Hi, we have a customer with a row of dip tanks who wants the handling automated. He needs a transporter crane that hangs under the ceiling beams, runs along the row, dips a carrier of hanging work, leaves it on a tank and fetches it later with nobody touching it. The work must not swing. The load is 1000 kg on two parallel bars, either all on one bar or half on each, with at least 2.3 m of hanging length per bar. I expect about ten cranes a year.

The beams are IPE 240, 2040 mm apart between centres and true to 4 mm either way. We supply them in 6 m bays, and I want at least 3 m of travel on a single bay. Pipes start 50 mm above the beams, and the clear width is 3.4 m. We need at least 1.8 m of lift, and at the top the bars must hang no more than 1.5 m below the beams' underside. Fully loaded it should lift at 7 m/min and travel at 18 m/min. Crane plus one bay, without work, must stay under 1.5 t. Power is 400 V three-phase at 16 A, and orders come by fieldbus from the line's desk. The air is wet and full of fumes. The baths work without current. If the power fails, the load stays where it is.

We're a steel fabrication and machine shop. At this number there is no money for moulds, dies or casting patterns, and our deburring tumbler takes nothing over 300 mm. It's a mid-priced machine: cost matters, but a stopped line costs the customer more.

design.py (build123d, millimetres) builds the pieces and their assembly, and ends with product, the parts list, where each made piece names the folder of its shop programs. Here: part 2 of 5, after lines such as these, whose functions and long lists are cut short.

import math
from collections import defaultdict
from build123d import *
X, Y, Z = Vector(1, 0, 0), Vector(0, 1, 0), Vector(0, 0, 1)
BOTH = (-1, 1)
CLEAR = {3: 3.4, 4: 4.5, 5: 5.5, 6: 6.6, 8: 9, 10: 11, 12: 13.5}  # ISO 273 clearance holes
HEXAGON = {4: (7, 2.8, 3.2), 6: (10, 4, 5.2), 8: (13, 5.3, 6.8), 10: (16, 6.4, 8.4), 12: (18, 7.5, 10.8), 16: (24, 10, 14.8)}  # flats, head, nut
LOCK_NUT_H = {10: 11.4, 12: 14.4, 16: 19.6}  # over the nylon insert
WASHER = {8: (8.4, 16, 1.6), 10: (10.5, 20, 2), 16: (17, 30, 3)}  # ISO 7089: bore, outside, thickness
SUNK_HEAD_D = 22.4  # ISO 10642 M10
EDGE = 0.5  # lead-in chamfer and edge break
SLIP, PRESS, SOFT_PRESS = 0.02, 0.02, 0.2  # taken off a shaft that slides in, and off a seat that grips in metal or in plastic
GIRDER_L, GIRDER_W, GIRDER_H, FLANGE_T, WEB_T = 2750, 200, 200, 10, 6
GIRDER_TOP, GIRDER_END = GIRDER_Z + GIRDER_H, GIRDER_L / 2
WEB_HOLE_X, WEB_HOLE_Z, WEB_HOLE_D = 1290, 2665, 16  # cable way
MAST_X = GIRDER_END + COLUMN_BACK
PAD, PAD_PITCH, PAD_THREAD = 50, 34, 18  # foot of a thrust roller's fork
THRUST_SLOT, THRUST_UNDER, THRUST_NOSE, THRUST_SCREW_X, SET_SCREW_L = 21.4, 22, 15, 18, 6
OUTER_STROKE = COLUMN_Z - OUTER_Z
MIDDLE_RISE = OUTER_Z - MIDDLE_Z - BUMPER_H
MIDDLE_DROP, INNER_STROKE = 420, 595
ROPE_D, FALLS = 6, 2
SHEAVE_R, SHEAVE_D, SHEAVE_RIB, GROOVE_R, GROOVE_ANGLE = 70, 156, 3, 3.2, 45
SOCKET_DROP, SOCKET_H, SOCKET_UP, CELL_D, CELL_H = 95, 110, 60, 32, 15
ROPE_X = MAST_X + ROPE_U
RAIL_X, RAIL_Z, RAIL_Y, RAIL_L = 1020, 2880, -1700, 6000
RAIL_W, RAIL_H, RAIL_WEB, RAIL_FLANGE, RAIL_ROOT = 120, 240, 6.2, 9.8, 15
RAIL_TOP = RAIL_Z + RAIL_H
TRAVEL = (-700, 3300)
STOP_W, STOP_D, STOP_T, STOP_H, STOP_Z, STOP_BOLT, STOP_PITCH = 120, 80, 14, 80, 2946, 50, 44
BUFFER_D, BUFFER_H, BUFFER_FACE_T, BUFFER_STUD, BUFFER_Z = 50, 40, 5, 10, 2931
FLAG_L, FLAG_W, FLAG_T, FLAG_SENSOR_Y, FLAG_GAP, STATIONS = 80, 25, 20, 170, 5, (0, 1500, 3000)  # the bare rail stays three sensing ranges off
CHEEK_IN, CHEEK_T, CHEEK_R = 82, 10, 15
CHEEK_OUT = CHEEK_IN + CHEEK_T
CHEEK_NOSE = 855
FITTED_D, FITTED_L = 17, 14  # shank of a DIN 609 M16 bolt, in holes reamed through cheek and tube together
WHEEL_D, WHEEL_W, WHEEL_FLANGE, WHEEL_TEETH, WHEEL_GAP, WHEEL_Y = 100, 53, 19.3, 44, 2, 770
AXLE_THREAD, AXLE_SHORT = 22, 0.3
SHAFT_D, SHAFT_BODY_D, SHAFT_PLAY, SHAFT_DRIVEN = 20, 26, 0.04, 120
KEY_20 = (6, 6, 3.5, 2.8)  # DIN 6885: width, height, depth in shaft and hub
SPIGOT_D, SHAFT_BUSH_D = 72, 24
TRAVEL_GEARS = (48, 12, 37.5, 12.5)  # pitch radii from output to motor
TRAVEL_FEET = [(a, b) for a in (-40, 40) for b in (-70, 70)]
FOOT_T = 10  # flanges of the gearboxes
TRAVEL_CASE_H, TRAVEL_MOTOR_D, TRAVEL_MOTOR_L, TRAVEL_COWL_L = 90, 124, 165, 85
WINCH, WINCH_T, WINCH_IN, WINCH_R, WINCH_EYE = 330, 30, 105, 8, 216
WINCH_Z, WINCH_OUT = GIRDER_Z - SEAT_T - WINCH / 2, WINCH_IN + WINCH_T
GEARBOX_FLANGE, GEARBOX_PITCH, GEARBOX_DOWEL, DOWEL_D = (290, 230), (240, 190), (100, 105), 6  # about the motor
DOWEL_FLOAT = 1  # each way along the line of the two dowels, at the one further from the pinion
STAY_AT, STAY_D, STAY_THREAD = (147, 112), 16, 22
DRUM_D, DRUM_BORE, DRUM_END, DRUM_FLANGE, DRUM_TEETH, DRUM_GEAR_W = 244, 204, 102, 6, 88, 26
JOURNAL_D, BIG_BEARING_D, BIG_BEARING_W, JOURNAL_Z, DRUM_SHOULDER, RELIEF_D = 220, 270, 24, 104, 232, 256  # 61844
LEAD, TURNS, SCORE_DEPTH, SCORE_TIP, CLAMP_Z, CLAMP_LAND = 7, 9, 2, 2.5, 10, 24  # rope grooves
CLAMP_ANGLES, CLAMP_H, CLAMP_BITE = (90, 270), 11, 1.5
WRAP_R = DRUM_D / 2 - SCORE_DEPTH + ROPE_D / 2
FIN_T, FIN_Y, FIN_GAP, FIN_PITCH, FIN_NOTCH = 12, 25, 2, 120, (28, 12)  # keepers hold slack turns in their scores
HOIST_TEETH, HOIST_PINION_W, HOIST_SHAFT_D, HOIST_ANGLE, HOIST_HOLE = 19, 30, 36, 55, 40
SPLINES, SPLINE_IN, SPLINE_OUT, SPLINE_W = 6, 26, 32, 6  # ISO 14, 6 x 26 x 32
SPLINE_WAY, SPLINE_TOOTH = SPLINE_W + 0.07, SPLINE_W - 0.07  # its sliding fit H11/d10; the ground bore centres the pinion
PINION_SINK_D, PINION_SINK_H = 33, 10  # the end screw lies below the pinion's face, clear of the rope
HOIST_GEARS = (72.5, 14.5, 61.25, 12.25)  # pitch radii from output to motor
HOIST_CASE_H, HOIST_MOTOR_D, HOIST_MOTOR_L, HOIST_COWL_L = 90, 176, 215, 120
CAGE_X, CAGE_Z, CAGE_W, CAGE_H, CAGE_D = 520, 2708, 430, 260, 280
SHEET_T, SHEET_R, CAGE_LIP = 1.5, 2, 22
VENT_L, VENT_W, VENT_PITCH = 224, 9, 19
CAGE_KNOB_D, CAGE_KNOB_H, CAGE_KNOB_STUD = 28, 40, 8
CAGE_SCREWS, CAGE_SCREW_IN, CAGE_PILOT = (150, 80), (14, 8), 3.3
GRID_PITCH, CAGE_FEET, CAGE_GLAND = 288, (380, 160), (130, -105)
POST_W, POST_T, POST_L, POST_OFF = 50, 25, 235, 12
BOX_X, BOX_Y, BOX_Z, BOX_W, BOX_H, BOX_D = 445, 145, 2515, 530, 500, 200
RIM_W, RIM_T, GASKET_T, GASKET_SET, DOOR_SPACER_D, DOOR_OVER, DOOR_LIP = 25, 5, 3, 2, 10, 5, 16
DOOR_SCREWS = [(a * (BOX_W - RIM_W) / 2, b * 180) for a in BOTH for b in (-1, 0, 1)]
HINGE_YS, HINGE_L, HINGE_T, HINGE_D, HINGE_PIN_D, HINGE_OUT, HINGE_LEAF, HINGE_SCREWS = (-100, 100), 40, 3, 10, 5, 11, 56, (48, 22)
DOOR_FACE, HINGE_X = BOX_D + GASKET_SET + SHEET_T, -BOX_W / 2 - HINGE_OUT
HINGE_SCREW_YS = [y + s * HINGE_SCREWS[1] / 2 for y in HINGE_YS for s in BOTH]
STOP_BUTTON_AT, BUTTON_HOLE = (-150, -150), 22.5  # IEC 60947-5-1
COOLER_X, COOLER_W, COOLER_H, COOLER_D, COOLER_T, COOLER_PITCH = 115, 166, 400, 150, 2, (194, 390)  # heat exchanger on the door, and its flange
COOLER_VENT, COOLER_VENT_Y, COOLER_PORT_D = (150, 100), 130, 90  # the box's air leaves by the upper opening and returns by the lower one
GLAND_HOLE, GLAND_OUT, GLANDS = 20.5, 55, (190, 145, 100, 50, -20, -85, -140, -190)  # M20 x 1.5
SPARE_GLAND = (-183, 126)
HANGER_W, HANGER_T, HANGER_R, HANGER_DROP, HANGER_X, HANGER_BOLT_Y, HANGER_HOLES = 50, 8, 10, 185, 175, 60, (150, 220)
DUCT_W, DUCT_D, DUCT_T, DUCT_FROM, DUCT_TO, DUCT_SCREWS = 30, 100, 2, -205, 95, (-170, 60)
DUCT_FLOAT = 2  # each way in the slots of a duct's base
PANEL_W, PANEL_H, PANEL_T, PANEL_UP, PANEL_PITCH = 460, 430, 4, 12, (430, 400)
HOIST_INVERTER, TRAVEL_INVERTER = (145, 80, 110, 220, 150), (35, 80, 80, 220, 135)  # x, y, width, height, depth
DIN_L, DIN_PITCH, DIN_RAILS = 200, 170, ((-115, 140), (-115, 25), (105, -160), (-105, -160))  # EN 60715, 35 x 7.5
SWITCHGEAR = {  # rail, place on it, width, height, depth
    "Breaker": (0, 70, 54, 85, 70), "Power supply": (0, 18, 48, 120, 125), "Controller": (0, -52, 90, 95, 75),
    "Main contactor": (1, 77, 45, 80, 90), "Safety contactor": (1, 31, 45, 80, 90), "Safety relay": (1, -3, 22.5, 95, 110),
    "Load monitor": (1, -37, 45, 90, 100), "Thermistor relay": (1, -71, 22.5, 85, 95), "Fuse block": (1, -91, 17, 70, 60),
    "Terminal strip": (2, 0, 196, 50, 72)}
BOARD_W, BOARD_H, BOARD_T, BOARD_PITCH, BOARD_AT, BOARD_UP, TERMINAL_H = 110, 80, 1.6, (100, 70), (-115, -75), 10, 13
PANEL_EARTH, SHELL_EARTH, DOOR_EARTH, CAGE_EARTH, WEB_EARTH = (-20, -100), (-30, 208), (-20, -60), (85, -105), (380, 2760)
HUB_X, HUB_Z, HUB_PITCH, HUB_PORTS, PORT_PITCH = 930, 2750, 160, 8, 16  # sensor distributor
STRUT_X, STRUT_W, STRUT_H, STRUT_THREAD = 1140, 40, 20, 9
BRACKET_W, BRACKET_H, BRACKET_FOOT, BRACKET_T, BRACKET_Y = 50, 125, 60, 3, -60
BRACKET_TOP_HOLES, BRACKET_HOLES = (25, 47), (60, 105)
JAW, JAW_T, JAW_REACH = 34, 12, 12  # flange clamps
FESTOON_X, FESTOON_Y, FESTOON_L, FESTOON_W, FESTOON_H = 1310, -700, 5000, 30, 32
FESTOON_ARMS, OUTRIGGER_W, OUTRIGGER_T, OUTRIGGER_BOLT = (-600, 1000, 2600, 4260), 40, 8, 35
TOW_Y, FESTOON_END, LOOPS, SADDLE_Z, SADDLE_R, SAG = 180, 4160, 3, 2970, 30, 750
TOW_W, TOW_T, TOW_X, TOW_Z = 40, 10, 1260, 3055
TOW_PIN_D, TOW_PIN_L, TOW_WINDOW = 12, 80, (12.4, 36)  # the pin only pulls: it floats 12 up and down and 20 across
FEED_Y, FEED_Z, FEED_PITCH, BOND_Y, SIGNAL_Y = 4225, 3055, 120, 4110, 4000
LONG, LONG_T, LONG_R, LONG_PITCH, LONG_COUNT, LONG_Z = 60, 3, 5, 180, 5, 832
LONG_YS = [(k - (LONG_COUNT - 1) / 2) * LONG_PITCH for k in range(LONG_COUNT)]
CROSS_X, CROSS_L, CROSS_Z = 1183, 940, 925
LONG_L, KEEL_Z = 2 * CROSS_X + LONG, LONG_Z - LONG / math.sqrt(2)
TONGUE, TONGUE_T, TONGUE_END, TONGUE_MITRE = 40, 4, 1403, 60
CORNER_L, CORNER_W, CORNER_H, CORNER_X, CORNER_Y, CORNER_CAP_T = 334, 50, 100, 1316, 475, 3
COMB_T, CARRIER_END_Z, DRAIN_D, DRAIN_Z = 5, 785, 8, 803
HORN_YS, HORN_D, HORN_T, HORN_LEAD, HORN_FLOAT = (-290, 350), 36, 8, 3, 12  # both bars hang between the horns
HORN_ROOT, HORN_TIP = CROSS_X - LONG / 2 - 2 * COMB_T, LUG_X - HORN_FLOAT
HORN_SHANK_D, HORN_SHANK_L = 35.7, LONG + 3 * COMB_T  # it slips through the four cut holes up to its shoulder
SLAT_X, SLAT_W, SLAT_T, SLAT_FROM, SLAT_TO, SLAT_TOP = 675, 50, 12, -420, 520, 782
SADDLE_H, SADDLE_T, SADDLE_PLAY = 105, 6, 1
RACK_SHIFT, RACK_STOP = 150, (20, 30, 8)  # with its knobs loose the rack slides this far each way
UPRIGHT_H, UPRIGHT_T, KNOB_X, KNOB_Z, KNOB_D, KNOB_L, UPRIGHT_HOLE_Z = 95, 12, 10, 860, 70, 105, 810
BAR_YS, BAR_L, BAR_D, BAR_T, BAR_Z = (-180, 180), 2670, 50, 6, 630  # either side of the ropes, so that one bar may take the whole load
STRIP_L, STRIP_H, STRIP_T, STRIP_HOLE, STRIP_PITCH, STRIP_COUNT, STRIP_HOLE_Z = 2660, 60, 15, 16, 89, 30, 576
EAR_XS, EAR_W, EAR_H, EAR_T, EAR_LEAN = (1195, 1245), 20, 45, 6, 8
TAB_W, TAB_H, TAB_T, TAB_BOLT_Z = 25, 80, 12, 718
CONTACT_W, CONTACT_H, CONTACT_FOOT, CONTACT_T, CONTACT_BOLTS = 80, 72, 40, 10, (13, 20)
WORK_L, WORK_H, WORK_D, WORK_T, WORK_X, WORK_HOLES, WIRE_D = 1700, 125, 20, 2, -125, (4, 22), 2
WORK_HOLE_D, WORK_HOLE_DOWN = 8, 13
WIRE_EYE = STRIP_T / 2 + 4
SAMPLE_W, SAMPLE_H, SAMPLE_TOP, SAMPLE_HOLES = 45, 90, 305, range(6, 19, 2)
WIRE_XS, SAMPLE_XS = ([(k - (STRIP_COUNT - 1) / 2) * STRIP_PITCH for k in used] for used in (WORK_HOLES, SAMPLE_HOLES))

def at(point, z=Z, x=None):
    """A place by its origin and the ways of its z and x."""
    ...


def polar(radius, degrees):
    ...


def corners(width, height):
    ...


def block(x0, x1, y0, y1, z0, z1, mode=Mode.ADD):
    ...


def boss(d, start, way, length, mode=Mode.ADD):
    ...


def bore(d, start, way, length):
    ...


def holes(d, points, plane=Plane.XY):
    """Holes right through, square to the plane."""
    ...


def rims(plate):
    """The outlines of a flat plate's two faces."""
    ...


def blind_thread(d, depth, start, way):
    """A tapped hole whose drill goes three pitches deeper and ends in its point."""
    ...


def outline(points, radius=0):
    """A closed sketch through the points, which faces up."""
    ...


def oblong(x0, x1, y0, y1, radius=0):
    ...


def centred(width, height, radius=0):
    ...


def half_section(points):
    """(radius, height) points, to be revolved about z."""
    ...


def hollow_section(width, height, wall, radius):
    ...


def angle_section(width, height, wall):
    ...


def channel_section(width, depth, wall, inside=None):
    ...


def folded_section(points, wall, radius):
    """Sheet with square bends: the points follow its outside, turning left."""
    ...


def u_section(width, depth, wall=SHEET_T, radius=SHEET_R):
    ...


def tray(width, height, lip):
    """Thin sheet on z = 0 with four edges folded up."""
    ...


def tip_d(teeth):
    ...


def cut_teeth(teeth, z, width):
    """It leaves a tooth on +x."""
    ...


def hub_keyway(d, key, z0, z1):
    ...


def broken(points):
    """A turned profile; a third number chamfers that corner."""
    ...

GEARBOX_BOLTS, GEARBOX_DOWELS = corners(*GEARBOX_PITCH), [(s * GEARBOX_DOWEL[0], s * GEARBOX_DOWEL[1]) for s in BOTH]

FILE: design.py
def make_rope_keeper():
    """It stands on a side plate and reaches to a third of the rope's diameter over the turns; the clamps pass through its notch."""
    half = (BARREL[1] - BARREL[0]) / 2 - FIN_GAP
    reach = round(WINCH / 2 - math.sqrt((WRAP_R + ROPE_D / 2 + FIN_GAP) ** 2 - (FIN_Y - FIN_T / 2) ** 2), 1)
    with BuildPart() as keeper:
        extrude(oblong(-half, half, 0, reach, 2), FIN_T / 2, both=True)
        extrude(Pos(0, reach) * centred(FIN_NOTCH[0], 2 * FIN_NOTCH[1], 3), FIN_T / 2, both=True, mode=Mode.SUBTRACT)
        for s in BOTH:
            blind_thread(6, PAD_THREAD, (s * FIN_PITCH / 2, 0, 0), Y)
    return keeper.part


def make_winch_stay():
    with BuildPart() as stay:
        Cylinder(STAY_D / 2, 2 * WINCH_IN)
        for s in BOTH:
            blind_thread(10, STAY_THREAD, (0, 0, s * WINCH_IN), Z * -s)
    return stay.part


DRUM_HALF, DRUM_RIM = JOURNAL_Z + BIG_BEARING_W, tip_d(DRUM_TEETH) / 2
BARREL = (-DRUM_END + DRUM_GEAR_W, DRUM_END - DRUM_FLANGE)
SCORES = [sorted(CLAMP_Z + s * (CLAMP_LAND / 2 + k * TURNS * LEAD) for k in (0, 1)) for s in BOTH]  # far rope, near rope
DRUM_LANDS = [(BARREL[0], SCORES[0][0]), (SCORES[0][1], SCORES[1][0]), (SCORES[1][1], BARREL[1])]


def drum_profile(journal=JOURNAL_D + PRESS, barrel=DRUM_D):
    end = lambda s: [(DRUM_BORE / 2, s * DRUM_HALF), (journal / 2, s * DRUM_HALF, 1), (journal / 2, s * JOURNAL_Z), (DRUM_SHOULDER / 2, s * JOURNAL_Z),
                     (DRUM_SHOULDER / 2, s * DRUM_END), (DRUM_RIM, s * DRUM_END), (DRUM_RIM, BARREL[s > 0]), (barrel / 2, BARREL[s > 0])]
    return broken(end(-1) + end(1)[::-1])


def make_drum():
    """Two scores of opposite hand, drawn as the ridges between their turns; their floors are flat, not round"""
    root, foot, sunk = DRUM_D / 2 - SCORE_DEPTH, (LEAD - SCORE_TIP) / 2, 0.5
    ridge = half_section([(root - sunk, -foot - sunk), (DRUM_D / 2, SCORE_DEPTH - foot), (DRUM_D / 2, foot - SCORE_DEPTH), (root - sunk, foot + sunk)])
    with BuildPart() as drum:
        revolve(half_section(drum_profile(barrel=2 * root)), Axis.Z)
        cut_teeth(DRUM_TEETH, -DRUM_END, DRUM_GEAR_W)
        for angle in CLAMP_ANGLES:
            bore(8, (0, 0, CLAMP_Z), polar(1, angle), DRUM_D / 2)
        for (z0, z1), left in zip(SCORES, (False, True)):
            turn = sweep(ridge, Edge.make_helix(LEAD, LEAD, root, lefthand=left), is_frenet=True, mode=Mode.PRIVATE)
            first, *middle, last = [Pos(0, 0, z0 + (k - 0.5) * LEAD) * turn for k in range(TURNS + 1)]
            add([first.split(Plane.XY.offset(z0)), *middle, last.split(Plane.XY.offset(z1), Keep.BOTTOM)], clean=False)
    return drum.part


HOIST_PINION_PROFILE = broken([(PINION_SINK_D / 2, 0, EDGE), (tip_d(HOIST_TEETH) / 2, 0), (tip_d(HOIST_TEETH) / 2, HOIST_PINION_W),
                               (SPLINE_IN / 2, HOIST_PINION_W, EDGE), (SPLINE_IN / 2, PINION_SINK_H), (PINION_SINK_D / 2, PINION_SINK_H)])


def splines(across, width, z0, z1, mode=Mode.ADD):
    with Locations((0, 0, (z0 + z1) / 2)), PolarLocations(0, SPLINES // 2, angular_range=180):
        Box(across, width, z1 - z0, mode=mode)


def make_hoist_pinion():
    with BuildPart() as pinion:
        revolve(half_section(HOIST_PINION_PROFILE), Axis.Z)
        cut_teeth(HOIST_TEETH, 0, HOIST_PINION_W)
        splines(SPLINE_OUT, SPLINE_WAY, 0, HOIST_PINION_W, Mode.SUBTRACT)
    return pinion.part


# ---------------------------------------------------------------- resistor housing and control box

CAGE_SCREW_ZS = (CAGE_SCREW_IN[0], CAGE_D - CAGE_SCREW_IN[1])


def make_resistor_cage():
    """Floor and left side; a second one, turned over, is roof and right side."""
    a, b, bend = CAGE_W / 2, CAGE_H / 2, SHEET_T + SHEET_R
    with BuildPart() as cage:
        extrude(folded_section([(-a, b - bend), (-a, -b), (a - bend, -b)], SHEET_T, SHEET_R), CAGE_D)
        for plane, width, screw in ((Plane.XZ.offset(b), CAGE_W, CAGE_SCREWS[0]), (Plane.YZ.offset(-a), CAGE_H, CAGE_SCREWS[1])):
            with BuildSketch(plane):
                with Locations((0, CAGE_D / 2)), GridLocations(VENT_PITCH, 0, width // VENT_PITCH - 1, 1):
                    SlotOverall(VENT_L, VENT_W, rotation=90)
                with Locations(*[(s * screw, z) for s in BOTH for z in CAGE_SCREW_ZS]):
                    Circle(CLEAR[4] / 2)
            extrude(amount=SHEET_T, both=True, mode=Mode.SUBTRACT)
    return cage.part


def resistor_end_body():
    tray(CAGE_W - 2 * SHEET_T, CAGE_H - 2 * SHEET_T, CAGE_LIP)
    holes(CLEAR[8], [(s * GRID_PITCH / 2, 0) for s in BOTH])
    for plane, screw in zip((Plane.XZ, Plane.YZ), CAGE_SCREWS):
        holes(CAGE_PILOT, [(s * screw, CAGE_SCREW_IN[0]) for s in BOTH], plane)


def make_resistor_front():
    with BuildPart() as end:
        resistor_end_body()
    return end.part


def make_resistor_back():
    with BuildPart() as end:
        resistor_end_body()
        holes(CLEAR[8], corners(*CAGE_FEET))
        holes(GLAND_HOLE, [CAGE_GLAND])
        holes(CLEAR[4], [CAGE_EARTH])
    return end.part


def make_box_shell():
    with BuildPart() as shell:
        extrude(Plane.XZ * u_section(BOX_W, BOX_D - RIM_T), BOX_H / 2 - SHEET_T, both=True)
        holes(CLEAR[8], [(s * HANGER_X, y) for s in BOTH for y in HANGER_HOLES])
        holes(CLEAR[4], [SHELL_EARTH])
        holes(7.1, corners(*PANEL_PITCH))  # M4 clinch standoffs
        for y in DUCT_SCREWS:
            bore(CAGE_PILOT, (-BOX_W / 2, y, DUCT_D / 2), X, SHEET_T)
        for y in HINGE_SCREW_YS:
            bore(CAGE_PILOT, (-BOX_W / 2, y, DOOR_FACE - HINGE_SCREWS[0]), X, SHEET_T)
    return shell.part


def make_box_roof():
    with BuildPart() as roof:
        extrude(oblong(-BOX_W / 2, BOX_W / 2, 0, BOX_D - RIM_T), SHEET_T)
        fillet(roof.edges().filter_by(Axis.Z).group_by(Axis.Y)[0], SHEET_T + SHEET_R)
    return roof.part


def make_box_floor():
    with BuildPart() as floor:
        add(make_box_roof())
        holes(GLAND_HOLE, [SPARE_GLAND, *[(x, GLAND_OUT) for x in GLANDS]])
    return floor.part


def rim_body(thickness, hole):
    extrude(centred(BOX_W, BOX_H, 2), thickness)
    extrude(centred(BOX_W - 2 * RIM_W, BOX_H - 2 * RIM_W, 5), thickness, mode=Mode.SUBTRACT)
    holes(hole, DOOR_SCREWS)


def make_box_rim():
    with BuildPart() as rim:
        rim_body(RIM_T, 5)
    return rim.part


def make_door_gasket():
    with BuildPart() as gasket:
        rim_body(GASKET_T, DOOR_SPACER_D)
    return gasket.part


def make_box_door():
    with BuildPart() as door:
        tray(BOX_W + 2 * DOOR_OVER, BOX_H + 2 * DOOR_OVER, DOOR_LIP)
        holes(CLEAR[5], DOOR_SCREWS)
        holes(CAGE_PILOT, [(HINGE_X + HINGE_SCREWS[0], y) for y in HINGE_SCREW_YS])
        holes(CLEAR[4], [(DOOR_EARTH[0], -DOOR_EARTH[1])])
        holes(BUTTON_HOLE, [(STOP_BUTTON_AT[0], -STOP_BUTTON_AT[1])])
        for s in BOTH:
            extrude(Pos(COOLER_X, s * COOLER_VENT_Y) * centred(*COOLER_VENT, 2), SHEET_T, mode=Mode.SUBTRACT)
        holes(CAGE_PILOT, [(COOLER_X + a, b) for a, b in corners(*COOLER_PITCH)])
    return door.part


def inverter_screws(inverter):
    x, y, width, height, _ = inverter
    return [(x + a, y + b) for a, b in corners(width - 24, height - 16)]


def make_mounting_panel():
    with BuildPart() as panel:
        extrude(centred(PANEL_W, PANEL_H, 5), PANEL_T)
        extrude(Pos(*SHELL_EARTH) * centred(30, 30, 5), PANEL_T, mode=Mode.SUBTRACT)  # a socket reaches the box's earth stud
        holes(CLEAR[4], corners(*PANEL_PITCH))
        holes(4, [*inverter_screws(HOIST_INVERTER), *inverter_screws(TRAVEL_INVERTER), PANEL_EARTH])
        holes(4, [(x + s * DIN_PITCH / 2, y) for x, y in DIN_RAILS for s in BOTH])
        holes(4.2, [(BOARD_AT[0] + a, BOARD_AT[1] + b) for a, b in corners(*BOARD_PITCH)])  # M3 clinch standoffs
    return panel.part


def make_brake_board():
    with BuildPart() as board:
        extrude(centred(BOARD_W, BOARD_H), BOARD_T)
        holes(3.2, corners(*BOARD_PITCH))
    return board.part


def make_box_hanger():
    """x is the crane's y; y counts up from the girder's top."""
    with BuildPart() as hanger:
        extrude(folded_section([(BOX_Y, -HANGER_DROP), (BOX_Y, HANGER_T), (-GIRDER_W / 2, HANGER_T)], HANGER_T, HANGER_R), HANGER_W / 2, both=True)
        holes(CLEAR[10], [(HANGER_BOLT_Y, 0)], Plane.XZ)
        holes(8, [(BOX_Z + y - GIRDER_TOP, 0) for y in HANGER_HOLES], Plane.YZ)
    return hanger.part


# ---------------------------------------------------------------- sensor mount and runway fittings

def make_sensor_strut():
    with BuildPart() as strut:
        Box(STRUT_W, STRUT_H, GIRDER_W)
        for y in BRACKET_TOP_HOLES:
            blind_thread(5, STRUT_THREAD, (0, -STRUT_H / 2, -BRACKET_Y - y), Y)
    return strut.part


def make_sensor_bracket():
    with BuildPart() as bracket:
        extrude(folded_section([(BRACKET_FOOT, 0), (0, 0), (0, -BRACKET_H)], BRACKET_T, BRACKET_T), BRACKET_W / 2, both=True)
        holes(CLEAR[5], [(y, 0) for y in BRACKET_TOP_HOLES], Plane.XZ)
        holes(CLEAR[5], [(-z, s * BRACKET_W / 4) for z in BRACKET_HOLES for s in BOTH], Plane.YZ)
    return bracket.part


BUFFER_X = CHEEK_IN + CHEEK_T / 2


def make_end_stop():
    with BuildPart() as stop:
        extrude(angle_section(STOP_W, STOP_D, STOP_T), STOP_H / 2, both=True)
        holes(CLEAR[12], [(STOP_BOLT, s * STOP_PITCH / 2) for s in BOTH], Plane.YZ)
        holes(10, [(BUFFER_X - RAIL_WEB / 2, s * (STOP_Z - BUFFER_Z)) for s in BOTH], Plane.XZ)  # it fits either way up
    return stop.part


def make_rail_flag(length):
    with BuildPart() as flag:
        Box(FLAG_W, length, FLAG_T)
    return flag.part


OUTRIGGER = (-RAIL_W / 2, FESTOON_X - RAIL_X + OUTRIGGER_W / 2)


def make_festoon_arm():
    with BuildPart() as arm:
        block(*OUTRIGGER, -OUTRIGGER_W / 2, OUTRIGGER_W / 2, -OUTRIGGER_T / 2, OUTRIGGER_T / 2)
        holes(CLEAR[8], [(s * OUTRIGGER_BOLT, 0) for s in BOTH])
        holes(6, [(FESTOON_X - RAIL_X, 0)])
    return arm.part


# ---------------------------------------------------------------- carrier and flight bars

def make_long_tube():
    with BuildPart() as tube:
        extrude(hollow_section(LONG, LONG, LONG_T, LONG_R), LONG_L / 2, both=True)
    return tube.part


TONGUE_L = TONGUE_END - LONG_L / 2 - COMB_T


def tongue_cuts():
    """Its root is square and its tip is undercut."""
    lean = math.tan(math.radians(TONGUE_MITRE)) / math.sqrt(2)
    return [Plane.XY, Plane(origin=(0, 0, TONGUE_L), z_dir=(lean, lean, -1))]


def make_tube_tongue():
    """A trough that carries a long tube's two lower faces on."""
    with BuildPart() as tongue:
        extrude(angle_section(TONGUE, TONGUE, TONGUE_T), TONGUE_L + 2 * TONGUE)
        split(bisect_by=tongue_cuts()[1])
    return tongue.part


def make_cross_tube():
    with BuildPart() as tube:
        extrude(hollow_section(LONG, LONG, LONG_T, LONG_R), CROSS_L / 2, both=True)
        holes(HORN_D, [(0, -y) for y in HORN_YS], Plane.YZ)
    return tube.part


def make_cross_cap():
    with BuildPart() as cap:
        extrude(centred(LONG - 2, LONG - 2, LONG_R - 1), CORNER_CAP_T)
        holes(4, [(0, -LONG / 2 + 7)])  # vent and drain
    return cap.part


def make_corner_rest():
    with BuildPart() as rest:
        extrude(hollow_section(CORNER_W, CORNER_H, LONG_T, LONG_R), CORNER_L / 2, both=True)
    return rest.part


def make_corner_cap():
    with BuildPart() as cap:
        extrude(centred(CORNER_W - 2, CORNER_H - 2, LONG_R - 1), CORNER_CAP_T)
        holes(4, [(0, -CORNER_H / 2 + 7)])  # vent and drain
    return cap.part


def horn_plate_body(low):
    """One lies on each side of a cross tube; the two lead the horns' moment straight into the long tubes."""
    half = CORNER_Y - CORNER_W / 2
    extrude(oblong(-half, half, low - LONG_Z, CROSS_Z + LONG / 2 - LONG_Z), COMB_T / 2, both=True)
    holes(HORN_D, [(y, CROSS_Z - LONG_Z) for y in HORN_YS])


def tube_eyes(play, thickness):
    """Openings that rest on the long tubes' upper faces."""
    with BuildSketch() as eyes:
        with Locations((0, -play * math.sqrt(2))), GridLocations(LONG_PITCH, 0, LONG_COUNT, 1):
            RectangleRounded(LONG + 2 * play, LONG + 2 * play, LONG_R, rotation=45)
    extrude(eyes.sketch, thickness / 2, both=True, mode=Mode.SUBTRACT)


def make_carrier_comb():
    with BuildPart() as comb:
        horn_plate_body(LONG_Z)
        tube_eyes(0, COMB_T)
    return comb.part


def make_carrier_end(dressed=True):
    with BuildPart() as end:
        horn_plate_body(CARRIER_END_Z)
        if dressed:
            chamfer(end.edges().filter_by(Axis.X), EDGE)
        holes(DRAIN_D, [(y, DRAIN_Z - LONG_Z) for y in LONG_YS])
    return end.part


def make_tube_saddle():
    """The web of a hanger rail. Its closed eyes slide on all five tubes and share the load among them."""
    with BuildPart() as saddle:
        extrude(oblong(SLAT_FROM + UPRIGHT_T, -SLAT_FROM, SLAT_TOP - LONG_Z, SLAT_TOP - LONG_Z + SADDLE_H), SADDLE_T / 2, both=True)
        tube_eyes(SADDLE_PLAY, SADDLE_T)
    return saddle.part


def make_rack_stop():
    with BuildPart() as stop:
        extrude(centred(*RACK_STOP[:2]), RACK_STOP[2])
    return stop.part


HORN_PROFILE = broken([(HORN_D / 2 - HORN_T, 0), (HORN_SHANK_D / 2, 0, 1), (HORN_SHANK_D / 2, HORN_SHANK_L), (HORN_D / 2, HORN_SHANK_L),
                       (HORN_D / 2, HORN_TIP - HORN_ROOT, HORN_LEAD), (HORN_D / 2 - HORN_T, HORN_TIP - HORN_ROOT)])


def make_lifting_horn():
    """Hollow bar that runs right through the cross tube and both its plates."""
    with BuildPart() as horn:
        revolve(half_section(HORN_PROFILE), Axis.Z)
    return horn.part


CONTACT_BACKS = [y - TAB_T / 2 - CONTACT_T for y in BAR_YS]


def make_hanger_rail():
    with BuildPart() as rail:
        block(-SLAT_W / 2, SLAT_W / 2, SLAT_FROM, SLAT_TO, -SLAT_T / 2, SLAT_T / 2)
        holes(8, [(s * CONTACT_BOLTS[0], y + CONTACT_BOLTS[1]) for y in CONTACT_BACKS for s in BOTH])
    return rail.part


def make_rail_upright():
    with BuildPart() as upright:
        extrude(oblong(-SLAT_W / 2, SLAT_W / 2, 0, UPRIGHT_H), UPRIGHT_T)
        holes(12, [(KNOB_X, KNOB_Z - SLAT_TOP)])
        holes(STRIP_HOLE, [(0, UPRIGHT_HOLE_Z - SLAT_TOP)])
    return upright.part


def make_contact_hanger():
    """An angle with its foot along x and its leg along y. The bar's tab lies inside the leg, under the two screws."""
    with BuildPart() as hanger:
        extrude(angle_section(CONTACT_FOOT, CONTACT_H, CONTACT_T), CONTACT_W / 2, both=True)
        holes(CLEAR[8], [(CONTACT_BOLTS[1], s * CONTACT_BOLTS[0]) for s in BOTH], Plane.XZ)
        holes(CLEAR[10], [(SLAT_TOP - SLAT_T - TAB_BOLT_Z, 0)], Plane.YZ)
    return hanger.part


def make_flight_bar():
    with BuildPart() as bar:
        Cylinder(BAR_D / 2, BAR_L)
        Hole(BAR_D / 2 - BAR_T)
    return bar.part


def make_hole_strip(dressed=True):
    with BuildPart() as strip:
        extrude(oblong(-STRIP_L / 2, STRIP_L / 2, -STRIP_H, 0), STRIP_T / 2, both=True)
        with Locations((0, STRIP_HOLE_Z - BAR_Z + BAR_D / 2)), GridLocations(STRIP_PITCH, 0, STRIP_COUNT, 1):
            Hole(STRIP_HOLE / 2)
        if dressed:
            chamfer(rims(strip).filter_by_position(Axis.Y, -STRIP_H, -EDGE) + strip.edges().filter_by(GeomType.CIRCLE), EDGE)
    return strip.part


def make_bar_tab():
    with BuildPart() as tab:
        extrude(oblong(-TAB_W / 2, TAB_W / 2, 0, TAB_H), TAB_T / 2, both=True)
        holes(CLEAR[10], [(0, TAB_BOLT_Z - BAR_Z - BAR_D / 2)])
    return tab.part


def make_bar_ear():
    a = EAR_W / 2
    with BuildPart() as ear:
        extrude(outline([(-a, 0), (a, 0), (a, EAR_H / 2), (a + EAR_LEAN, EAR_H), (-a + EAR_LEAN, EAR_H), (-a, EAR_H / 2)]), EAR_T / 2, both=True)
    return ear.part


# ---------------------------------------------------------------- bought units

def make_work_piece():
    with BuildPart() as work:
        extrude(channel_section(WORK_H, WORK_D, WORK_T), WORK_L / 2, both=True)
        holes(WORK_HOLE_D, [(WORK_H / 2 - WORK_HOLE_DOWN, WORK_X - x) for x in WIRE_XS], Plane.XZ)
    return work.part


def make_work_plate():
    with BuildPart() as work:
        extrude(oblong(-SAMPLE_W / 2, SAMPLE_W / 2, -SAMPLE_H, 0), WORK_T / 2, both=True)
        holes(WORK_HOLE_D, [(0, -WORK_HOLE_DOWN)])
    return work.part


def make_hanging_wire(work_top, work_depth):
    top, low = STRIP_HOLE_Z - (STRIP_HOLE - WIRE_D) / 2, work_top - WORK_HOLE_DOWN + (WORK_HOLE_D - WIRE_D) / 2
    under, shut = BAR_Z - BAR_D / 2 - STRIP_H - 5, -WIRE_EYE + WIRE_D / 2 + 0.1  # both eyes are bent shut
    with BuildPart() as wire:
        with BuildLine(Plane.YZ) as line:
            FilletPolyline((shut, under), (WIRE_EYE, under), (WIRE_EYE, top), (-WIRE_EYE, top), (-WIRE_EYE, low),
                           (work_depth + 5, low), (work_depth + 5, work_top + 4), (shut, work_top + 4), radius=3)
        with BuildSketch(Plane(origin=line.line @ 0, z_dir=line.line % 0)):
            Circle(WIRE_D / 2)
        sweep(path=line.line)
    return wire.part


STOP_YS = [y + s * (CHEEK_NOSE + BUFFER_H + BUFFER_FACE_T) for y, s in zip(TRAVEL, BOTH)]
RAIL_BOX_SCREWS = [y + s * FEED_PITCH / 2 for y in (SIGNAL_Y, FEED_Y) for s in BOTH]


def make_runway_rail():
    """IPE 240 to EN 10365, supplied drilled; it lies along y."""
    with BuildPart() as rail:
        with BuildSketch(Plane.XZ.offset(-RAIL_Y)):
            with Locations((0, RAIL_H / 2)):
                Rectangle(RAIL_W, RAIL_H)
                with GridLocations(RAIL_W + RAIL_WEB, 0, 2, 1):
                    RectangleRounded(RAIL_W, RAIL_H - 2 * RAIL_FLANGE, RAIL_ROOT, mode=Mode.SUBTRACT)
        extrude(amount=-RAIL_L)
        holes(CLEAR[12], [(y + s * STOP_BOLT, STOP_Z - RAIL_Z + k * STOP_PITCH / 2) for y, s in zip(STOP_YS, BOTH) for k in BOTH], Plane.YZ)
        holes(5, [(y, FEED_Z - RAIL_Z) for y in RAIL_BOX_SCREWS], Plane.YZ)
        holes(4, [(BOND_Y, FEED_Z - RAIL_Z)], Plane.YZ)
        for y in FESTOON_ARMS:
            for s in BOTH:
                bore(8, (s * OUTRIGGER_BOLT, y, RAIL_H), -Z, RAIL_FLANGE)
    return rail.part


def gear_centres(gears):
    """Output shaft, lay shaft and motor along x."""
    return 0, gears[0] + gears[1], sum(gears)


def gear_case(gears, height):
    _, lay, motor = gear_centres(gears)
    for width, z, mode in ((2 * gears[0] + 16, 0, Mode.ADD), (2 * gears[0] + 4, 16, Mode.SUBTRACT)):
        with BuildSketch(Plane.XY.offset(z)) as shape:
            with Locations((motor / 2, 0)):
                SlotCenterToCenter(motor, width)
        extrude(shape.sketch, height - 2 * z, mode=mode)
    bore(17.1, (lay, 0, 5), Z, height - 10)

def make_travel_gearbox():
    with BuildPart() as case:
        extrude(centred(108, 164, 12), FOOT_T)
        boss(SPIGOT_D - 0.3, (0, 0, 0), -Z, 6)
        gear_case(TRAVEL_GEARS, TRAVEL_CASE_H)
        bore(35.1, (0, 0, -6), Z, TRAVEL_CASE_H + 1)
        bore(26, (sum(TRAVEL_GEARS), 0, TRAVEL_CASE_H), -Z, 20)
        holes(CLEAR[8], TRAVEL_FEET)
    return case.part


def make_travel_output():
    """The hollow shaft with its wheel."""
    nose = -CHEEK_T - WHEEL_GAP + 0.2
    with BuildPart() as output:
        boss(35, (0, 0, nose), Z, TRAVEL_CASE_H - 5.2 - nose)
        boss(2 * TRAVEL_GEARS[0] - 0.5, (0, 0, 16.2), Z, 26)
        bore(SHAFT_D, (0, 0, nose), Z, SHAFT_DRIVEN - CHEEK_OUT - nose + 2)
        hub_keyway(SHAFT_D, KEY_20, nose, SHAFT_DRIVEN - CHEEK_OUT)
    return output.part


def make_lay_shaft(gears, height):
    with BuildPart() as lay:
        boss(17, (0, 0, 5.2), Z, height - 10.4)
        boss(2 * gears[1] - 0.5, (0, 0, 16.2), Z, 30)
        boss(2 * gears[2] - 0.5, (0, 0, 46.2), Z, 22)
    return lay.part


def motor_body(d, length):
    """A finned frame on z = 0 with its stator pack and end shields."""
    boss(d - 20, (0, 0, 0), Z, length)
    with Locations((0, 0, length / 2)), PolarLocations(d / 2 - 7, 24):
        Box(10, 3, length)
    for z in (0, length - 12):
        boss(d - 3, (0, 0, z), Z, 12)
    bore(d / 2 + 1, (0, 0, 14), Z, length - 28)
    for z in (14, length - 36):
        bore(d - 32, (0, 0, z), Z, 22)
    bore(20.1, (0, 0, 0), Z, length)


def make_travel_stator():
    with BuildPart() as stator:
        block(TRAVEL_MOTOR_D / 2 - 14, TRAVEL_MOTOR_D / 2 + 35, -40, 40, 40, 125)  # terminal box
        motor_body(TRAVEL_MOTOR_D, TRAVEL_MOTOR_L)
    return stator.part


def make_hoist_stator():
    with BuildPart() as stator:
        motor_body(HOIST_MOTOR_D, HOIST_MOTOR_L)
    return stator.part


def make_rotor(d, length, cowl, pinion_r, reach):
    """Pinion, shaft, cage, brake disc and fan."""
    with BuildPart() as rotor:
        boss(2 * pinion_r - 0.5, (0, 0, -reach), Z, 22)
        boss(20, (0, 0, -reach), Z, reach + length + cowl - 8)
        boss(26, (0, 0, 14.2), Z, length - 28.4)
        boss(d / 2, (0, 0, 36), Z, length - 72)
        boss(d - 60, (0, 0, length + 0.3), Z, 8)
        with Locations((0, 0, length + cowl - 19)), PolarLocations(d / 4 - 6, 7):
            Box(d / 2 - 26, 2, 18)
    return rotor.part


def make_brake(d):
    """Magnet, springs and armature round the disc."""
    with BuildPart() as brake:
        boss(d - 36, (0, 0, 0), Z, 48)
        bore(d - 56, (0, 0, 0), Z, 8.6)
        Hole(14)
    return brake.part


def make_hoist_encoder():
    with BuildPart() as encoder:
        boss(58, (0, 0, 0), Z, 32)
        Hole(10.1)
    return encoder.part


def make_fan_cowl(d, length):
    """It stands on the motor's rear shield; six spokes and four rings guard the inlet."""
    with BuildPart() as cowl:
        boss(d, (0, 0, -10), Z, length + 10)
        fillet(cowl.edges().sort_by(Axis.Z)[-1], d / 10)
        offset(amount=-1.5, openings=cowl.faces().sort_by(Axis.Z)[0])
        with BuildSketch(Plane.XY.offset(length)):
            for k in range(5, 0, -1):
                Circle(d * (k + 1) / 16 - 1)
                Circle(d * k / 16 + 1, mode=Mode.SUBTRACT)
            with PolarLocations(0, 3, angular_range=180):
                Rectangle(d, 6, mode=Mode.SUBTRACT)
        extrude(amount=-2, mode=Mode.SUBTRACT)
    return cowl.part


def make_hoist_gearbox():
    """A flange-mounted hoist gearbox with motor and output on the same side; the drum's teeth suit its centres. The leads end in the box under it."""
    motor, seat = sum(HOIST_GEARS), DOWEL_D + 2 * SLIP
    fixed, (x, y) = GEARBOX_DOWELS
    with BuildPart() as case:
        extrude(Pos(motor, 0) * centred(*GEARBOX_FLANGE, 12), FOOT_T)
        gear_case(HOIST_GEARS, HOIST_CASE_H)
        with Locations(Pos(motor, 0, 0) * Rot(0, 0, HOIST_ANGLE)):
            block(-125, -25, -152, -55, FOOT_T, 100)
        bore(HOIST_SHAFT_D + 0.1, (0, 0, 0), Z, HOIST_CASE_H)
        bore(26, (motor, 0, 0), Z, 20)
        with Locations((motor, 0)):
            holes(CLEAR[10], GEARBOX_BOLTS)
            holes(seat, [fixed])
        with BuildSketch(), Locations((motor + x, y)):  # one dowel sets the mesh; the other, in this slot, only clocks the case
            SlotCenterToCenter(2 * DOWEL_FLOAT, seat, rotation=math.degrees(math.atan2(y, x)))
        extrude(amount=FOOT_T, mode=Mode.SUBTRACT)
    return case.part


HOIST_SHOULDER = -WINCH_T - 2
HOIST_TIP = HOIST_SHOULDER - HOIST_PINION_W + PINION_SINK_H + AXLE_SHORT


def make_hoist_output():
    with BuildPart() as output:
        boss(HOIST_SHAFT_D, (0, 0, HOIST_SHOULDER), Z, HOIST_CASE_H - HOIST_SHOULDER - 0.2)
        boss(2 * HOIST_GEARS[0] - 0.5, (0, 0, 16.2), Z, 28)
        boss(SPLINE_IN - SLIP, (0, 0, HOIST_TIP), Z, HOIST_PINION_W)
        splines(SPLINE_OUT - 0.6, SPLINE_TOOTH, HOIST_TIP, HOIST_SHOULDER)
        boss(12, (0, 0, HOIST_CASE_H - 1), Z, 20)  # turns the limit switch
        blind_thread(10, AXLE_THREAD, (0, 0, HOIST_TIP), Z)
    return output.part


def make_geared_limit_switch():
    with BuildPart() as switch:
        extrude(centred(80, 70, 10), 85)
        bore(12.2, (0, 0, 0), Z, 22)
    return switch.part


def make_rope_clamp():
    with BuildPart() as clamp:
        extrude(centred(CLAMP_LAND - 1, 28), CLAMP_H)
        for s in BOTH:
            block(s * 4.9, s * CLAMP_LAND, -14, 14, 0, ROPE_D - CLAMP_BITE, Mode.SUBTRACT)
        Hole(8.4 / 2)
    return clamp.part


def make_rope_socket():
    """Wedge socket after DIN 15315 on an M12 rod; z = 0 is the girder's underside."""
    top, low = -SOCKET_DROP, -SOCKET_DROP - SOCKET_H
    with BuildPart() as socket:
        extrude(Plane.YZ * outline([(-14, top), (-26, top - 40), (-11, low), (11, low), (26, top - 40), (14, top)], 4), 11, both=True)
        boss(12, (0, 0, top), Z, SOCKET_DROP + SOCKET_UP)
        bore(ROPE_D + 1, (0, 0, low), Z, 40)
    return socket.part


def make_resistor_grid():
    length = CAGE_D - CAGE_LIP - SHEET_T
    with BuildPart() as grid:
        for z in range(45, 220, 14):
            block(-170, 170, -70, 70, z, z + 1.5)
        for s in BOTH:
            boss(24, (s * GRID_PITCH / 2, 0, 0), Z, length)  # ceramic sleeves
        holes(8.5, [(s * GRID_PITCH / 2, 0) for s in BOTH])
    return grid.part


def make_inverter(inverter):
    _, _, width, height, depth = inverter
    with BuildPart() as drive:
        extrude(centred(width, height), 4)
        extrude(centred(width, height - 36, 4), depth)
        with Locations((0, 0, 24)), GridLocations(10, 0, width // 10 - 1, 1):
            Box(6, height, 32, mode=Mode.SUBTRACT)  # heat sink
        block(-28, 28, 10, 75, depth, depth + 5)  # keypad
        block(-width / 2 + 6, width / 2 - 6, -height / 2, -height / 2 + 40, depth - 30, depth, Mode.SUBTRACT)  # terminals
        holes(CLEAR[4], inverter_screws((0, 0, width, height, depth)))
    return drive.part


def make_din_rail():
    half = [(13.5, 0), (13.5, 6.5), (17.5, 6.5), (17.5, 7.5), (12.5, 7.5), (12.5, 1)]
    with BuildPart() as rail:
        extrude(Plane.YZ * outline(half + [(-y, z) for y, z in half[::-1]]), DIN_L / 2, both=True)
        holes(CLEAR[4], [(s * DIN_PITCH / 2, 0) for s in BOTH])
    return rail.part


def make_switchgear(name):
    """A unit that clips over the lips of a 35 mm rail."""
    _, _, width, height, depth = SWITCHGEAR[name]
    with BuildPart() as unit:
        block(-width / 2, width / 2, -height / 2, height / 2, 4.5, depth - 18)
        block(-width / 2, width / 2, -height / 4, height / 4, depth - 18, depth)
        block(-width, width, -17.55, 17.55, 6.45, 7.5, Mode.SUBTRACT)
        block(-width, width, -17, 17, 0, 7, Mode.SUBTRACT)
        with Locations((0, 0, depth - 18)), GridLocations(10, 0.76 * height, int(width // 10), 2):
            Hole(2.5, 5)  # terminal screws
    return unit.part


def make_stop_button():
    with BuildPart() as button:
        revolve(half_section([(0, -45), (11, -45), (11, 0), (15, 0), (15, 12), (9, 12), (9, 18), (20, 18), (20, 26), (12, 31), (0, 32)]), Axis.Z)
    return button.part


def make_heat_exchanger():
    """It stands outside the door. The box's air turns in its back and the hall's in its front, with the core between them."""
    with BuildPart() as cooler:
        extrude(centred(COOLER_PITCH[0] + 16, COOLER_PITCH[1] + 16, 6), COOLER_T)
        extrude(centred(COOLER_W, COOLER_H, 8), COOLER_D)
        holes(CLEAR[4], corners(*COOLER_PITCH))
        for s in BOTH:
            bore(COOLER_PORT_D, (0, s * COOLER_VENT_Y, 0), Z, COOLER_D / 3)
            with Locations((0, s * COOLER_VENT_Y, COOLER_D)), GridLocations(0, 11, 1, 9):
                Box(COOLER_W - 30, 7, COOLER_D / 3, mode=Mode.SUBTRACT)
    return cooler.part


def make_hinge_box_leaf():
    """The pin lies along y, level with the door's face; this leaf reaches round the door's lip to the side of the box."""
    knuckle, wall = HINGE_L / 4 - 0.1, HINGE_OUT - HINGE_T
    with BuildPart() as leaf:
        block(wall, HINGE_OUT, -HINGE_L / 2, HINGE_L / 2, -HINGE_LEAF, -DOOR_LIP - 2)
        block(-HINGE_D / 2, wall, -knuckle, knuckle, -DOOR_LIP - HINGE_D, -DOOR_LIP - 2)
        block(-HINGE_D / 2, HINGE_D / 2, -knuckle, knuckle, -DOOR_LIP - HINGE_D, 0)
        boss(HINGE_D, (0, -knuckle, 0), Y, 2 * knuckle)
        holes(HINGE_PIN_D + 0.1, [(0, 0)], Plane.XZ)
        holes(CLEAR[4], [(s * HINGE_SCREWS[1] / 2, -HINGE_SCREWS[0]) for s in BOTH], Plane.YZ)
    return leaf.part


def make_hinge_door_leaf():
    with BuildPart() as leaf:
        block(0, HINGE_LEAF, -HINGE_L / 2, HINGE_L / 2, 0, HINGE_T)
        boss(HINGE_D, (0, -HINGE_L / 2, 0), Y, HINGE_L)
        bore(HINGE_D + 2, (0, -HINGE_L / 4, 0), Y, HINGE_L / 2)
        boss(HINGE_PIN_D, (0, -HINGE_L / 2, 0), Y, HINGE_L)
        holes(CLEAR[4], [(HINGE_SCREWS[0], s * HINGE_SCREWS[1] / 2) for s in BOTH])
    return leaf.part


def make_grommet():
    with BuildPart() as grommet:
        Cylinder(WEB_HOLE_D / 2, WEB_T)
        for s in BOTH:
            boss(WEB_HOLE_D + 3, (0, 0, s * WEB_T / 2), Z * s, 2)
        Hole(3)
    return grommet.part


def make_duct(width, depth, start, end, screw, places):
    with BuildPart() as duct:
        extrude(Pos(0, 0, start) * hollow_section(width, depth, DUCT_T, DUCT_T + 1), end - start)
        for z in places:
            with BuildSketch(Plane.YZ), Locations((0, z)):
                SlotCenterToCenter(2 * DUCT_FLOAT, CLEAR[screw], rotation=90)
            extrude(amount=width, mode=Mode.SUBTRACT)
            bore(12, (0, 0, z), -X, width)
    return duct.part


def make_gland():
    with BuildPart() as gland:
        hexagon(24, 5)
        revolve(half_section([(0, -9), (10, -9), (10, 8), (12, 8), (12, 22), (8.5, 27), (0, 27)]), Axis.Z)
        Hole(6)
    return gland.part


def make_blind_plug():
    with BuildPart() as plug:
        boss(26, (0, 0, 0), Z, 4)
        boss(20, (0, 0, 0), -Z, 9)
        block(-8, 8, -1, 1, 2, 4, Mode.SUBTRACT)
    return plug.part


def make_cage_knob():
    with BuildPart() as knob:
        boss(CAGE_KNOB_D, (0, 0, CAGE_KNOB_H / 2), Z, CAGE_KNOB_H / 2)
        fillet(knob.edges().filter_by(GeomType.CIRCLE), 4)
        boss(CAGE_KNOB_D / 2, (0, 0, 0), Z, CAGE_KNOB_H / 2)
        boss(4, (0, 0, 0), -Z, CAGE_KNOB_STUD)
    return knob.part


def make_junction_box(pitch, height, depth, ports):
    """A sealed box with two fixing ears and a row of M12 sockets."""
    with BuildPart() as box:
        extrude(centred(pitch + 16, 20, 4), 4)
        extrude(centred(pitch - 20, height, 5), depth)
        with Locations((0, 0, depth)), GridLocations(PORT_PITCH, 0, ports, 1):
            Cylinder(6, 16)
        holes(CLEAR[5], [(s * pitch / 2, 0) for s in BOTH])
    return box.part


def make_feed_box():
    with BuildPart() as box:
        add(make_junction_box(FEED_PITCH, 70, 50, 3))
        boss(36, (0, -35, 28), -Y, 8)  # the isolator's handle
        block(-20, 20, -55, -43, 24, 32)
    return box.part


def make_distance_sensor():
    """Its back is z = 0; y counts down from the bracket's top."""
    with BuildPart() as sensor:
        extrude(oblong(-BRACKET_W / 2, BRACKET_W / 2, 35, 150, 6), 75)
        for y in (70, 115):
            bore(30, (0, y, 75), -Z, 2)  # lenses
        for y in BRACKET_HOLES:
            for s in BOTH:
                bore(5, (s * BRACKET_W / 4, y, 0), Z, 10)
    return sensor.part


def make_flange_clamp():
    """z = 0 is the fixed jaw's face, y = 0 the throat."""
    with BuildPart() as clamp:
        extrude(Plane.YZ * oblong(-18, 2 * JAW_REACH, -JAW_T, JAW + JAW_T, 6), 11, both=True)
        block(-11, 11, 0, 2 * JAW_REACH, 0, JAW, Mode.SUBTRACT)
        bore(10, (0, JAW_REACH, JAW), Z, JAW_T)
    return clamp.part


def make_festoon_track():
    with BuildPart() as track:
        block(-FESTOON_W / 2, FESTOON_W / 2, FESTOON_Y, FESTOON_Y + FESTOON_L, -FESTOON_H, 0)
        block(2 - FESTOON_W / 2, FESTOON_W / 2 - 2, FESTOON_Y, FESTOON_Y + FESTOON_L, 2 - FESTOON_H, -2, Mode.SUBTRACT)
        block(-6, 6, FESTOON_Y, FESTOON_Y + FESTOON_L, -FESTOON_H, -5, Mode.SUBTRACT)
        holes(CLEAR[6], [(0, y) for y in FESTOON_ARMS])
    return track.part


def cable_saddle():
    """The plate and saddle under a festoon trolley; z = 0 is the track's back."""
    low = SADDLE_Z - RAIL_TOP
    boss(2 * SADDLE_R, (-30, 0, low), X, 60)
    block(-30, 30, -SADDLE_R, SADDLE_R, low - SADDLE_R, low, Mode.SUBTRACT)
    extrude(Plane.YZ * outline([(-15, low), (15, low), (40, -45), (40, -12), (-40, -12), (-40, -45)]), 2, both=True)


def make_cable_trolley(towed=False):
    wheel = FESTOON_H - 4.6
    axle = 2 - FESTOON_H + wheel / 2
    with BuildPart() as trolley:
        cable_saddle()
        for s in BOTH:
            boss(8, (-7, s * 26, axle), X, 14)
            for k in BOTH:
                boss(wheel, (k * 6, s * 26, axle), X * k, FESTOON_W / 2 - 8.3)
        if towed:
            with BuildSketch(Plane.YZ), Locations((0, TOW_Z - RAIL_TOP)):
                SlotOverall(*TOW_WINDOW[::-1], rotation=90)
            extrude(amount=2, both=True, mode=Mode.SUBTRACT)
    return trolley.part


def make_cable_end_clamp():
    with BuildPart() as clamp:
        cable_saddle()
        for z in (2 - FESTOON_H, -5 - FESTOON_H):
            block(2 - FESTOON_W / 2, FESTOON_W / 2 - 2, -40, 40, z, z + 5)
    return clamp.part


# ---------------------------------------------------------------- standard parts

def hexagon(flats, height, z=0, mode=Mode.ADD):
    with BuildSketch(Plane.XY.offset(z)) as sketch:
        RegularPolygon(flats / 2, 6, major_radius=False)
    extrude(sketch.sketch, height, mode=mode)


def make_bolt(d, length):
    with BuildPart() as bolt:
        hexagon(*HEXAGON[d][:2])
        boss(d, (0, 0, 0), -Z, length)
    return bolt.part


def make_fitted_bolt():
    with BuildPart() as bolt:
        add(make_bolt(16, 40))
        boss(FITTED_D, (0, 0, 0), -Z, FITTED_L)
    return bolt.part


def make_sunk_screw():
    with BuildPart() as screw:
        revolve(half_section([(0, -50), (5, -50), (5, 5 - SUNK_HEAD_D / 2), (SUNK_HEAD_D / 2, 0), (0, 0)]), Axis.Z)
        hexagon(6, -4, 0, Mode.SUBTRACT)
    return screw.part


def make_set_screw():
    with BuildPart() as screw:
        add(make_rod(5, SET_SCREW_L))
        hexagon(2.5, -2.3, 0, Mode.SUBTRACT)
    return screw.part


def make_dowel(d, length):
    with BuildPart() as dowel:
        boss(d, (0, 0, 0), Z, length)
        chamfer(dowel.edges().filter_by(GeomType.CIRCLE), d / 10)
    return dowel.part


def make_cap_screw(d, length):
    head, key = {8: (13, 6), 10: (16, 8)}[d]
    with BuildPart() as screw:
        boss(head, (0, 0, 0), Z, d)
        boss(d, (0, 0, 0), -Z, length)
        hexagon(key, -d / 2, d, Mode.SUBTRACT)
    return screw.part


def make_button_screw(d, length):
    head, height, key = {3: (5.7, 1.65, 2), 4: (7.6, 2.2, 2.5), 5: (9.5, 2.75, 3), 6: (10.5, 3.3, 4)}[d]
    with BuildPart() as screw:
        revolve(half_section([(0, -length), (d / 2, -length), (d / 2, 0), (head / 2, 0), (0.45 * head, 0.4 * height), (0.62 * key, height), (0, height)]), Axis.Z)
        hexagon(key, -0.6 * height, height, Mode.SUBTRACT)
    return screw.part


def make_tapping_screw():
    with BuildPart() as screw:
        revolve(half_section([(0, -9.5), (0.4, -9.5), (2.1, -6.1), (2.1, 0), (4, 0), (4, 2), (2.6, 3.5), (0, 3.5)]), Axis.Z)
        with Locations((0, 0, 3.5)), PolarLocations(0, 2, angular_range=180):
            Box(4.2, 1, 3.6, mode=Mode.SUBTRACT)
    return screw.part


def make_nut(d, flats=None, height=None):
    with BuildPart() as nut:
        hexagon(flats or HEXAGON[d][0], height or HEXAGON[d][2])
        Hole(d / 2)
    return nut.part


def make_lock_nut(d):
    flats, _, height = HEXAGON[d]
    with BuildPart() as nut:
        boss(flats - 1, (0, 0, 0), Z, LOCK_NUT_H[d])
        fillet(nut.edges().sort_by(Axis.Z)[-1], d / 8)
        hexagon(flats, height)
        Hole(d / 2)
    return nut.part


def make_dome_nut(d):
    dome = 0.95 * HEXAGON[d][0]
    with BuildPart() as nut:
        boss(dome, (0, 0, 0), Z, 2 * d)
        fillet(nut.edges().sort_by(Axis.Z)[-1], 0.45 * dome)
        hexagon(HEXAGON[d][0], 0.8 * d)
        bore(d, (0, 0, 0), Z, 1.2 * d)
    return nut.part


def make_rod(d, length):
    with BuildPart() as rod:
        boss(d, (0, 0, 0), -Z, length)
        chamfer(rod.edges().filter_by(GeomType.CIRCLE), EDGE)
    return rod.part


def make_ring(inside, outside, width):
    with BuildPart() as ring:
        boss(outside, (0, 0, 0), Z, width)
        Hole(inside / 2)
    return ring.part


def make_flanged_bush(inside, outside, length, flange_d, flange_t):
    with BuildPart() as bush:
        boss(outside, (0, 0, 0), -Z, length)
        boss(flange_d, (0, 0, 0), Z, flange_t)
        Hole(inside / 2)
    return bush.part


def make_bumper(d, height, thread, stud):
    with BuildPart() as bumper:
        boss(d, (0, 0, 0), Z, height)
        fillet(bumper.edges().sort_by(Axis.Z)[-1], d / 10)
        boss(thread, (0, 0, 0), -Z, stud)
    return bumper.part


def make_buffer_face():
    with BuildPart() as face:
        boss(BUFFER_D, (0, 0, 0), Z, BUFFER_FACE_T)
    return face.part


def make_contact_screw():
    with BuildPart() as screw:
        boss(KNOB_D, (0, 0, KNOB_L), -Z, 12)
        fillet(screw.edges().filter_by(GeomType.CIRCLE), 3)
        boss(24, (0, 0, KNOB_L), -Z, 30)
        boss(12, (0, 0, 0), Z, KNOB_L + 2)
        hexagon(6, -5, KNOB_L + 2, Mode.SUBTRACT)
    return screw.part


def make_key(key, length):
    with BuildPart() as feather:
        with BuildSketch():
            SlotOverall(length, key[0])
        extrude(amount=key[1])
    return feather.part


# ---------------------------------------------------------------- where each copy stands, and how it gets there

PLACES, BODIES = defaultdict(list), defaultdict(list, runway=[])
JOINS, JOINTS, LINKS, COUPLES, FOLLOWERS, STOPS, DRIVES, GROUPS = [], [], [], [], [], [], [], []
HERE = Location()


def xyz(vector):
    return [round(v, 4) for v in Vector(vector)]


class Bench:
    """One sub-assembly. Places and ways are given in its frame."""

    def __init__(self, name, body, frame=HERE, steps=None):
        self.name, self.body, self.frame, self.steps = name, body, frame, [] if steps is None else steps

    def on(self, frame=HERE, body=None):
        return Bench(self.name, body or self.body, self.frame * frame, self.steps)

    def aside(self, name, body=None):
        return Bench(name, body or self.body, self.frame)

    def point(self, point=(0, 0, 0)):
        return (self.frame * Pos(point)).position

    def way(self, way):
        return self.point(way) - self.point()

    def copy(self, piece, place, body=None):
        PLACES[piece].append(self.frame * place)
        name = f"{piece}-{len(PLACES[piece])}"
        BODIES[body or self.body].append(name)
        return name

    def step(self, names, way, travel):
        """The way is one direction, or a list of moves from the place outward."""
        way_in = {"path": [xyz(self.way(move)) for move in way]} if isinstance(way, list) else {"from": xyz(self.way(way.normalized())), "travel": travel}
        self.steps.append({"put": names, **(way_in if self.steps else {})})

    def row(self, piece, places, way=Z, travel=100, body=None, **joins):
        names = [self.copy(piece, place, body) for place in places]
        self.step(names, way, travel)
        for kind, others in joins.items():
            JOINS.extend([name, other, kind] for name in names for other in ([others] if isinstance(others, str) else others))
        return names

    def put(self, piece, place=HERE, way=Z, travel=100, body=None, **joins):
        return self.row(piece, [place], way, travel, body, **joins)[0]

    def screws(self, piece, points, way, travel=40, **joins):
        """Screws, nuts and the like, which come in along their own z."""
        return self.row(piece, [at(p, way) for p in points], way, travel, **joins)

    def on_washers(self, piece, d, points, way, travel=40):
        self.screws(f"Washer M{d}", points, way, travel)
        self.screws(piece, [Vector(p) + way * WASHER[d][2] for p in points], way, travel)

    def take(self, other, way=Z, travel=200):
        GROUPS.append({"group": other.name, "steps": other.steps})
        self.step(["@" + other.name], way, travel)

    def hinge(self, name, place=HERE, axis=None):
        spot = self.on(place)
        JOINTS.append({"name": name, "type": "hinge", "on": self.body, "moves": name, "at": xyz(spot.point()), "axis": xyz(axis or spot.way(Z))})

    def slide(self, name, moves, point, axis, reach, **words):
        JOINTS.append({"name": name, "type": "slide", "on": self.body, "moves": moves, "at": xyz(self.point(point)), "axis": xyz(axis), "range": list(reach), **words})


SIDE = {-1: "left", 1: "right"}
END = {-1: "near", 1: "far"}
TURNED = {-1: Rot(0, 0, 180), 1: HERE}  # the left half is the right one turned round
MAST = {s: TURNED[s] * Pos(MAST_X, 0, 0) for s in BOTH}
HEAD_X = ROPE_X - SHEAVE_R
WINCH_AT = at((0, 0, WINCH_Z), -Y)
CAGE_AT = at((CAGE_X, -GIRDER_W / 2 - POST_T, CAGE_Z), -Y)
BOX_AT = at((BOX_X, BOX_Y, BOX_Z), Y, -X)
LIFT = (-MIDDLE_RISE - OUTER_STROKE, MIDDLE_DROP + INNER_STROKE)
TROLLEY_YS = [TOW_Y + (FESTOON_END - TOW_Y) * k / LOOPS for k in range(LOOPS + 1)]
TROLLEY_BODIES = ["tow trolley", *(f"trolley {k}" for k in range(1, LOOPS)), "runway"]


def of_side(piece, side):
    return f"{piece}-{BOTH.index(side) + 1}"
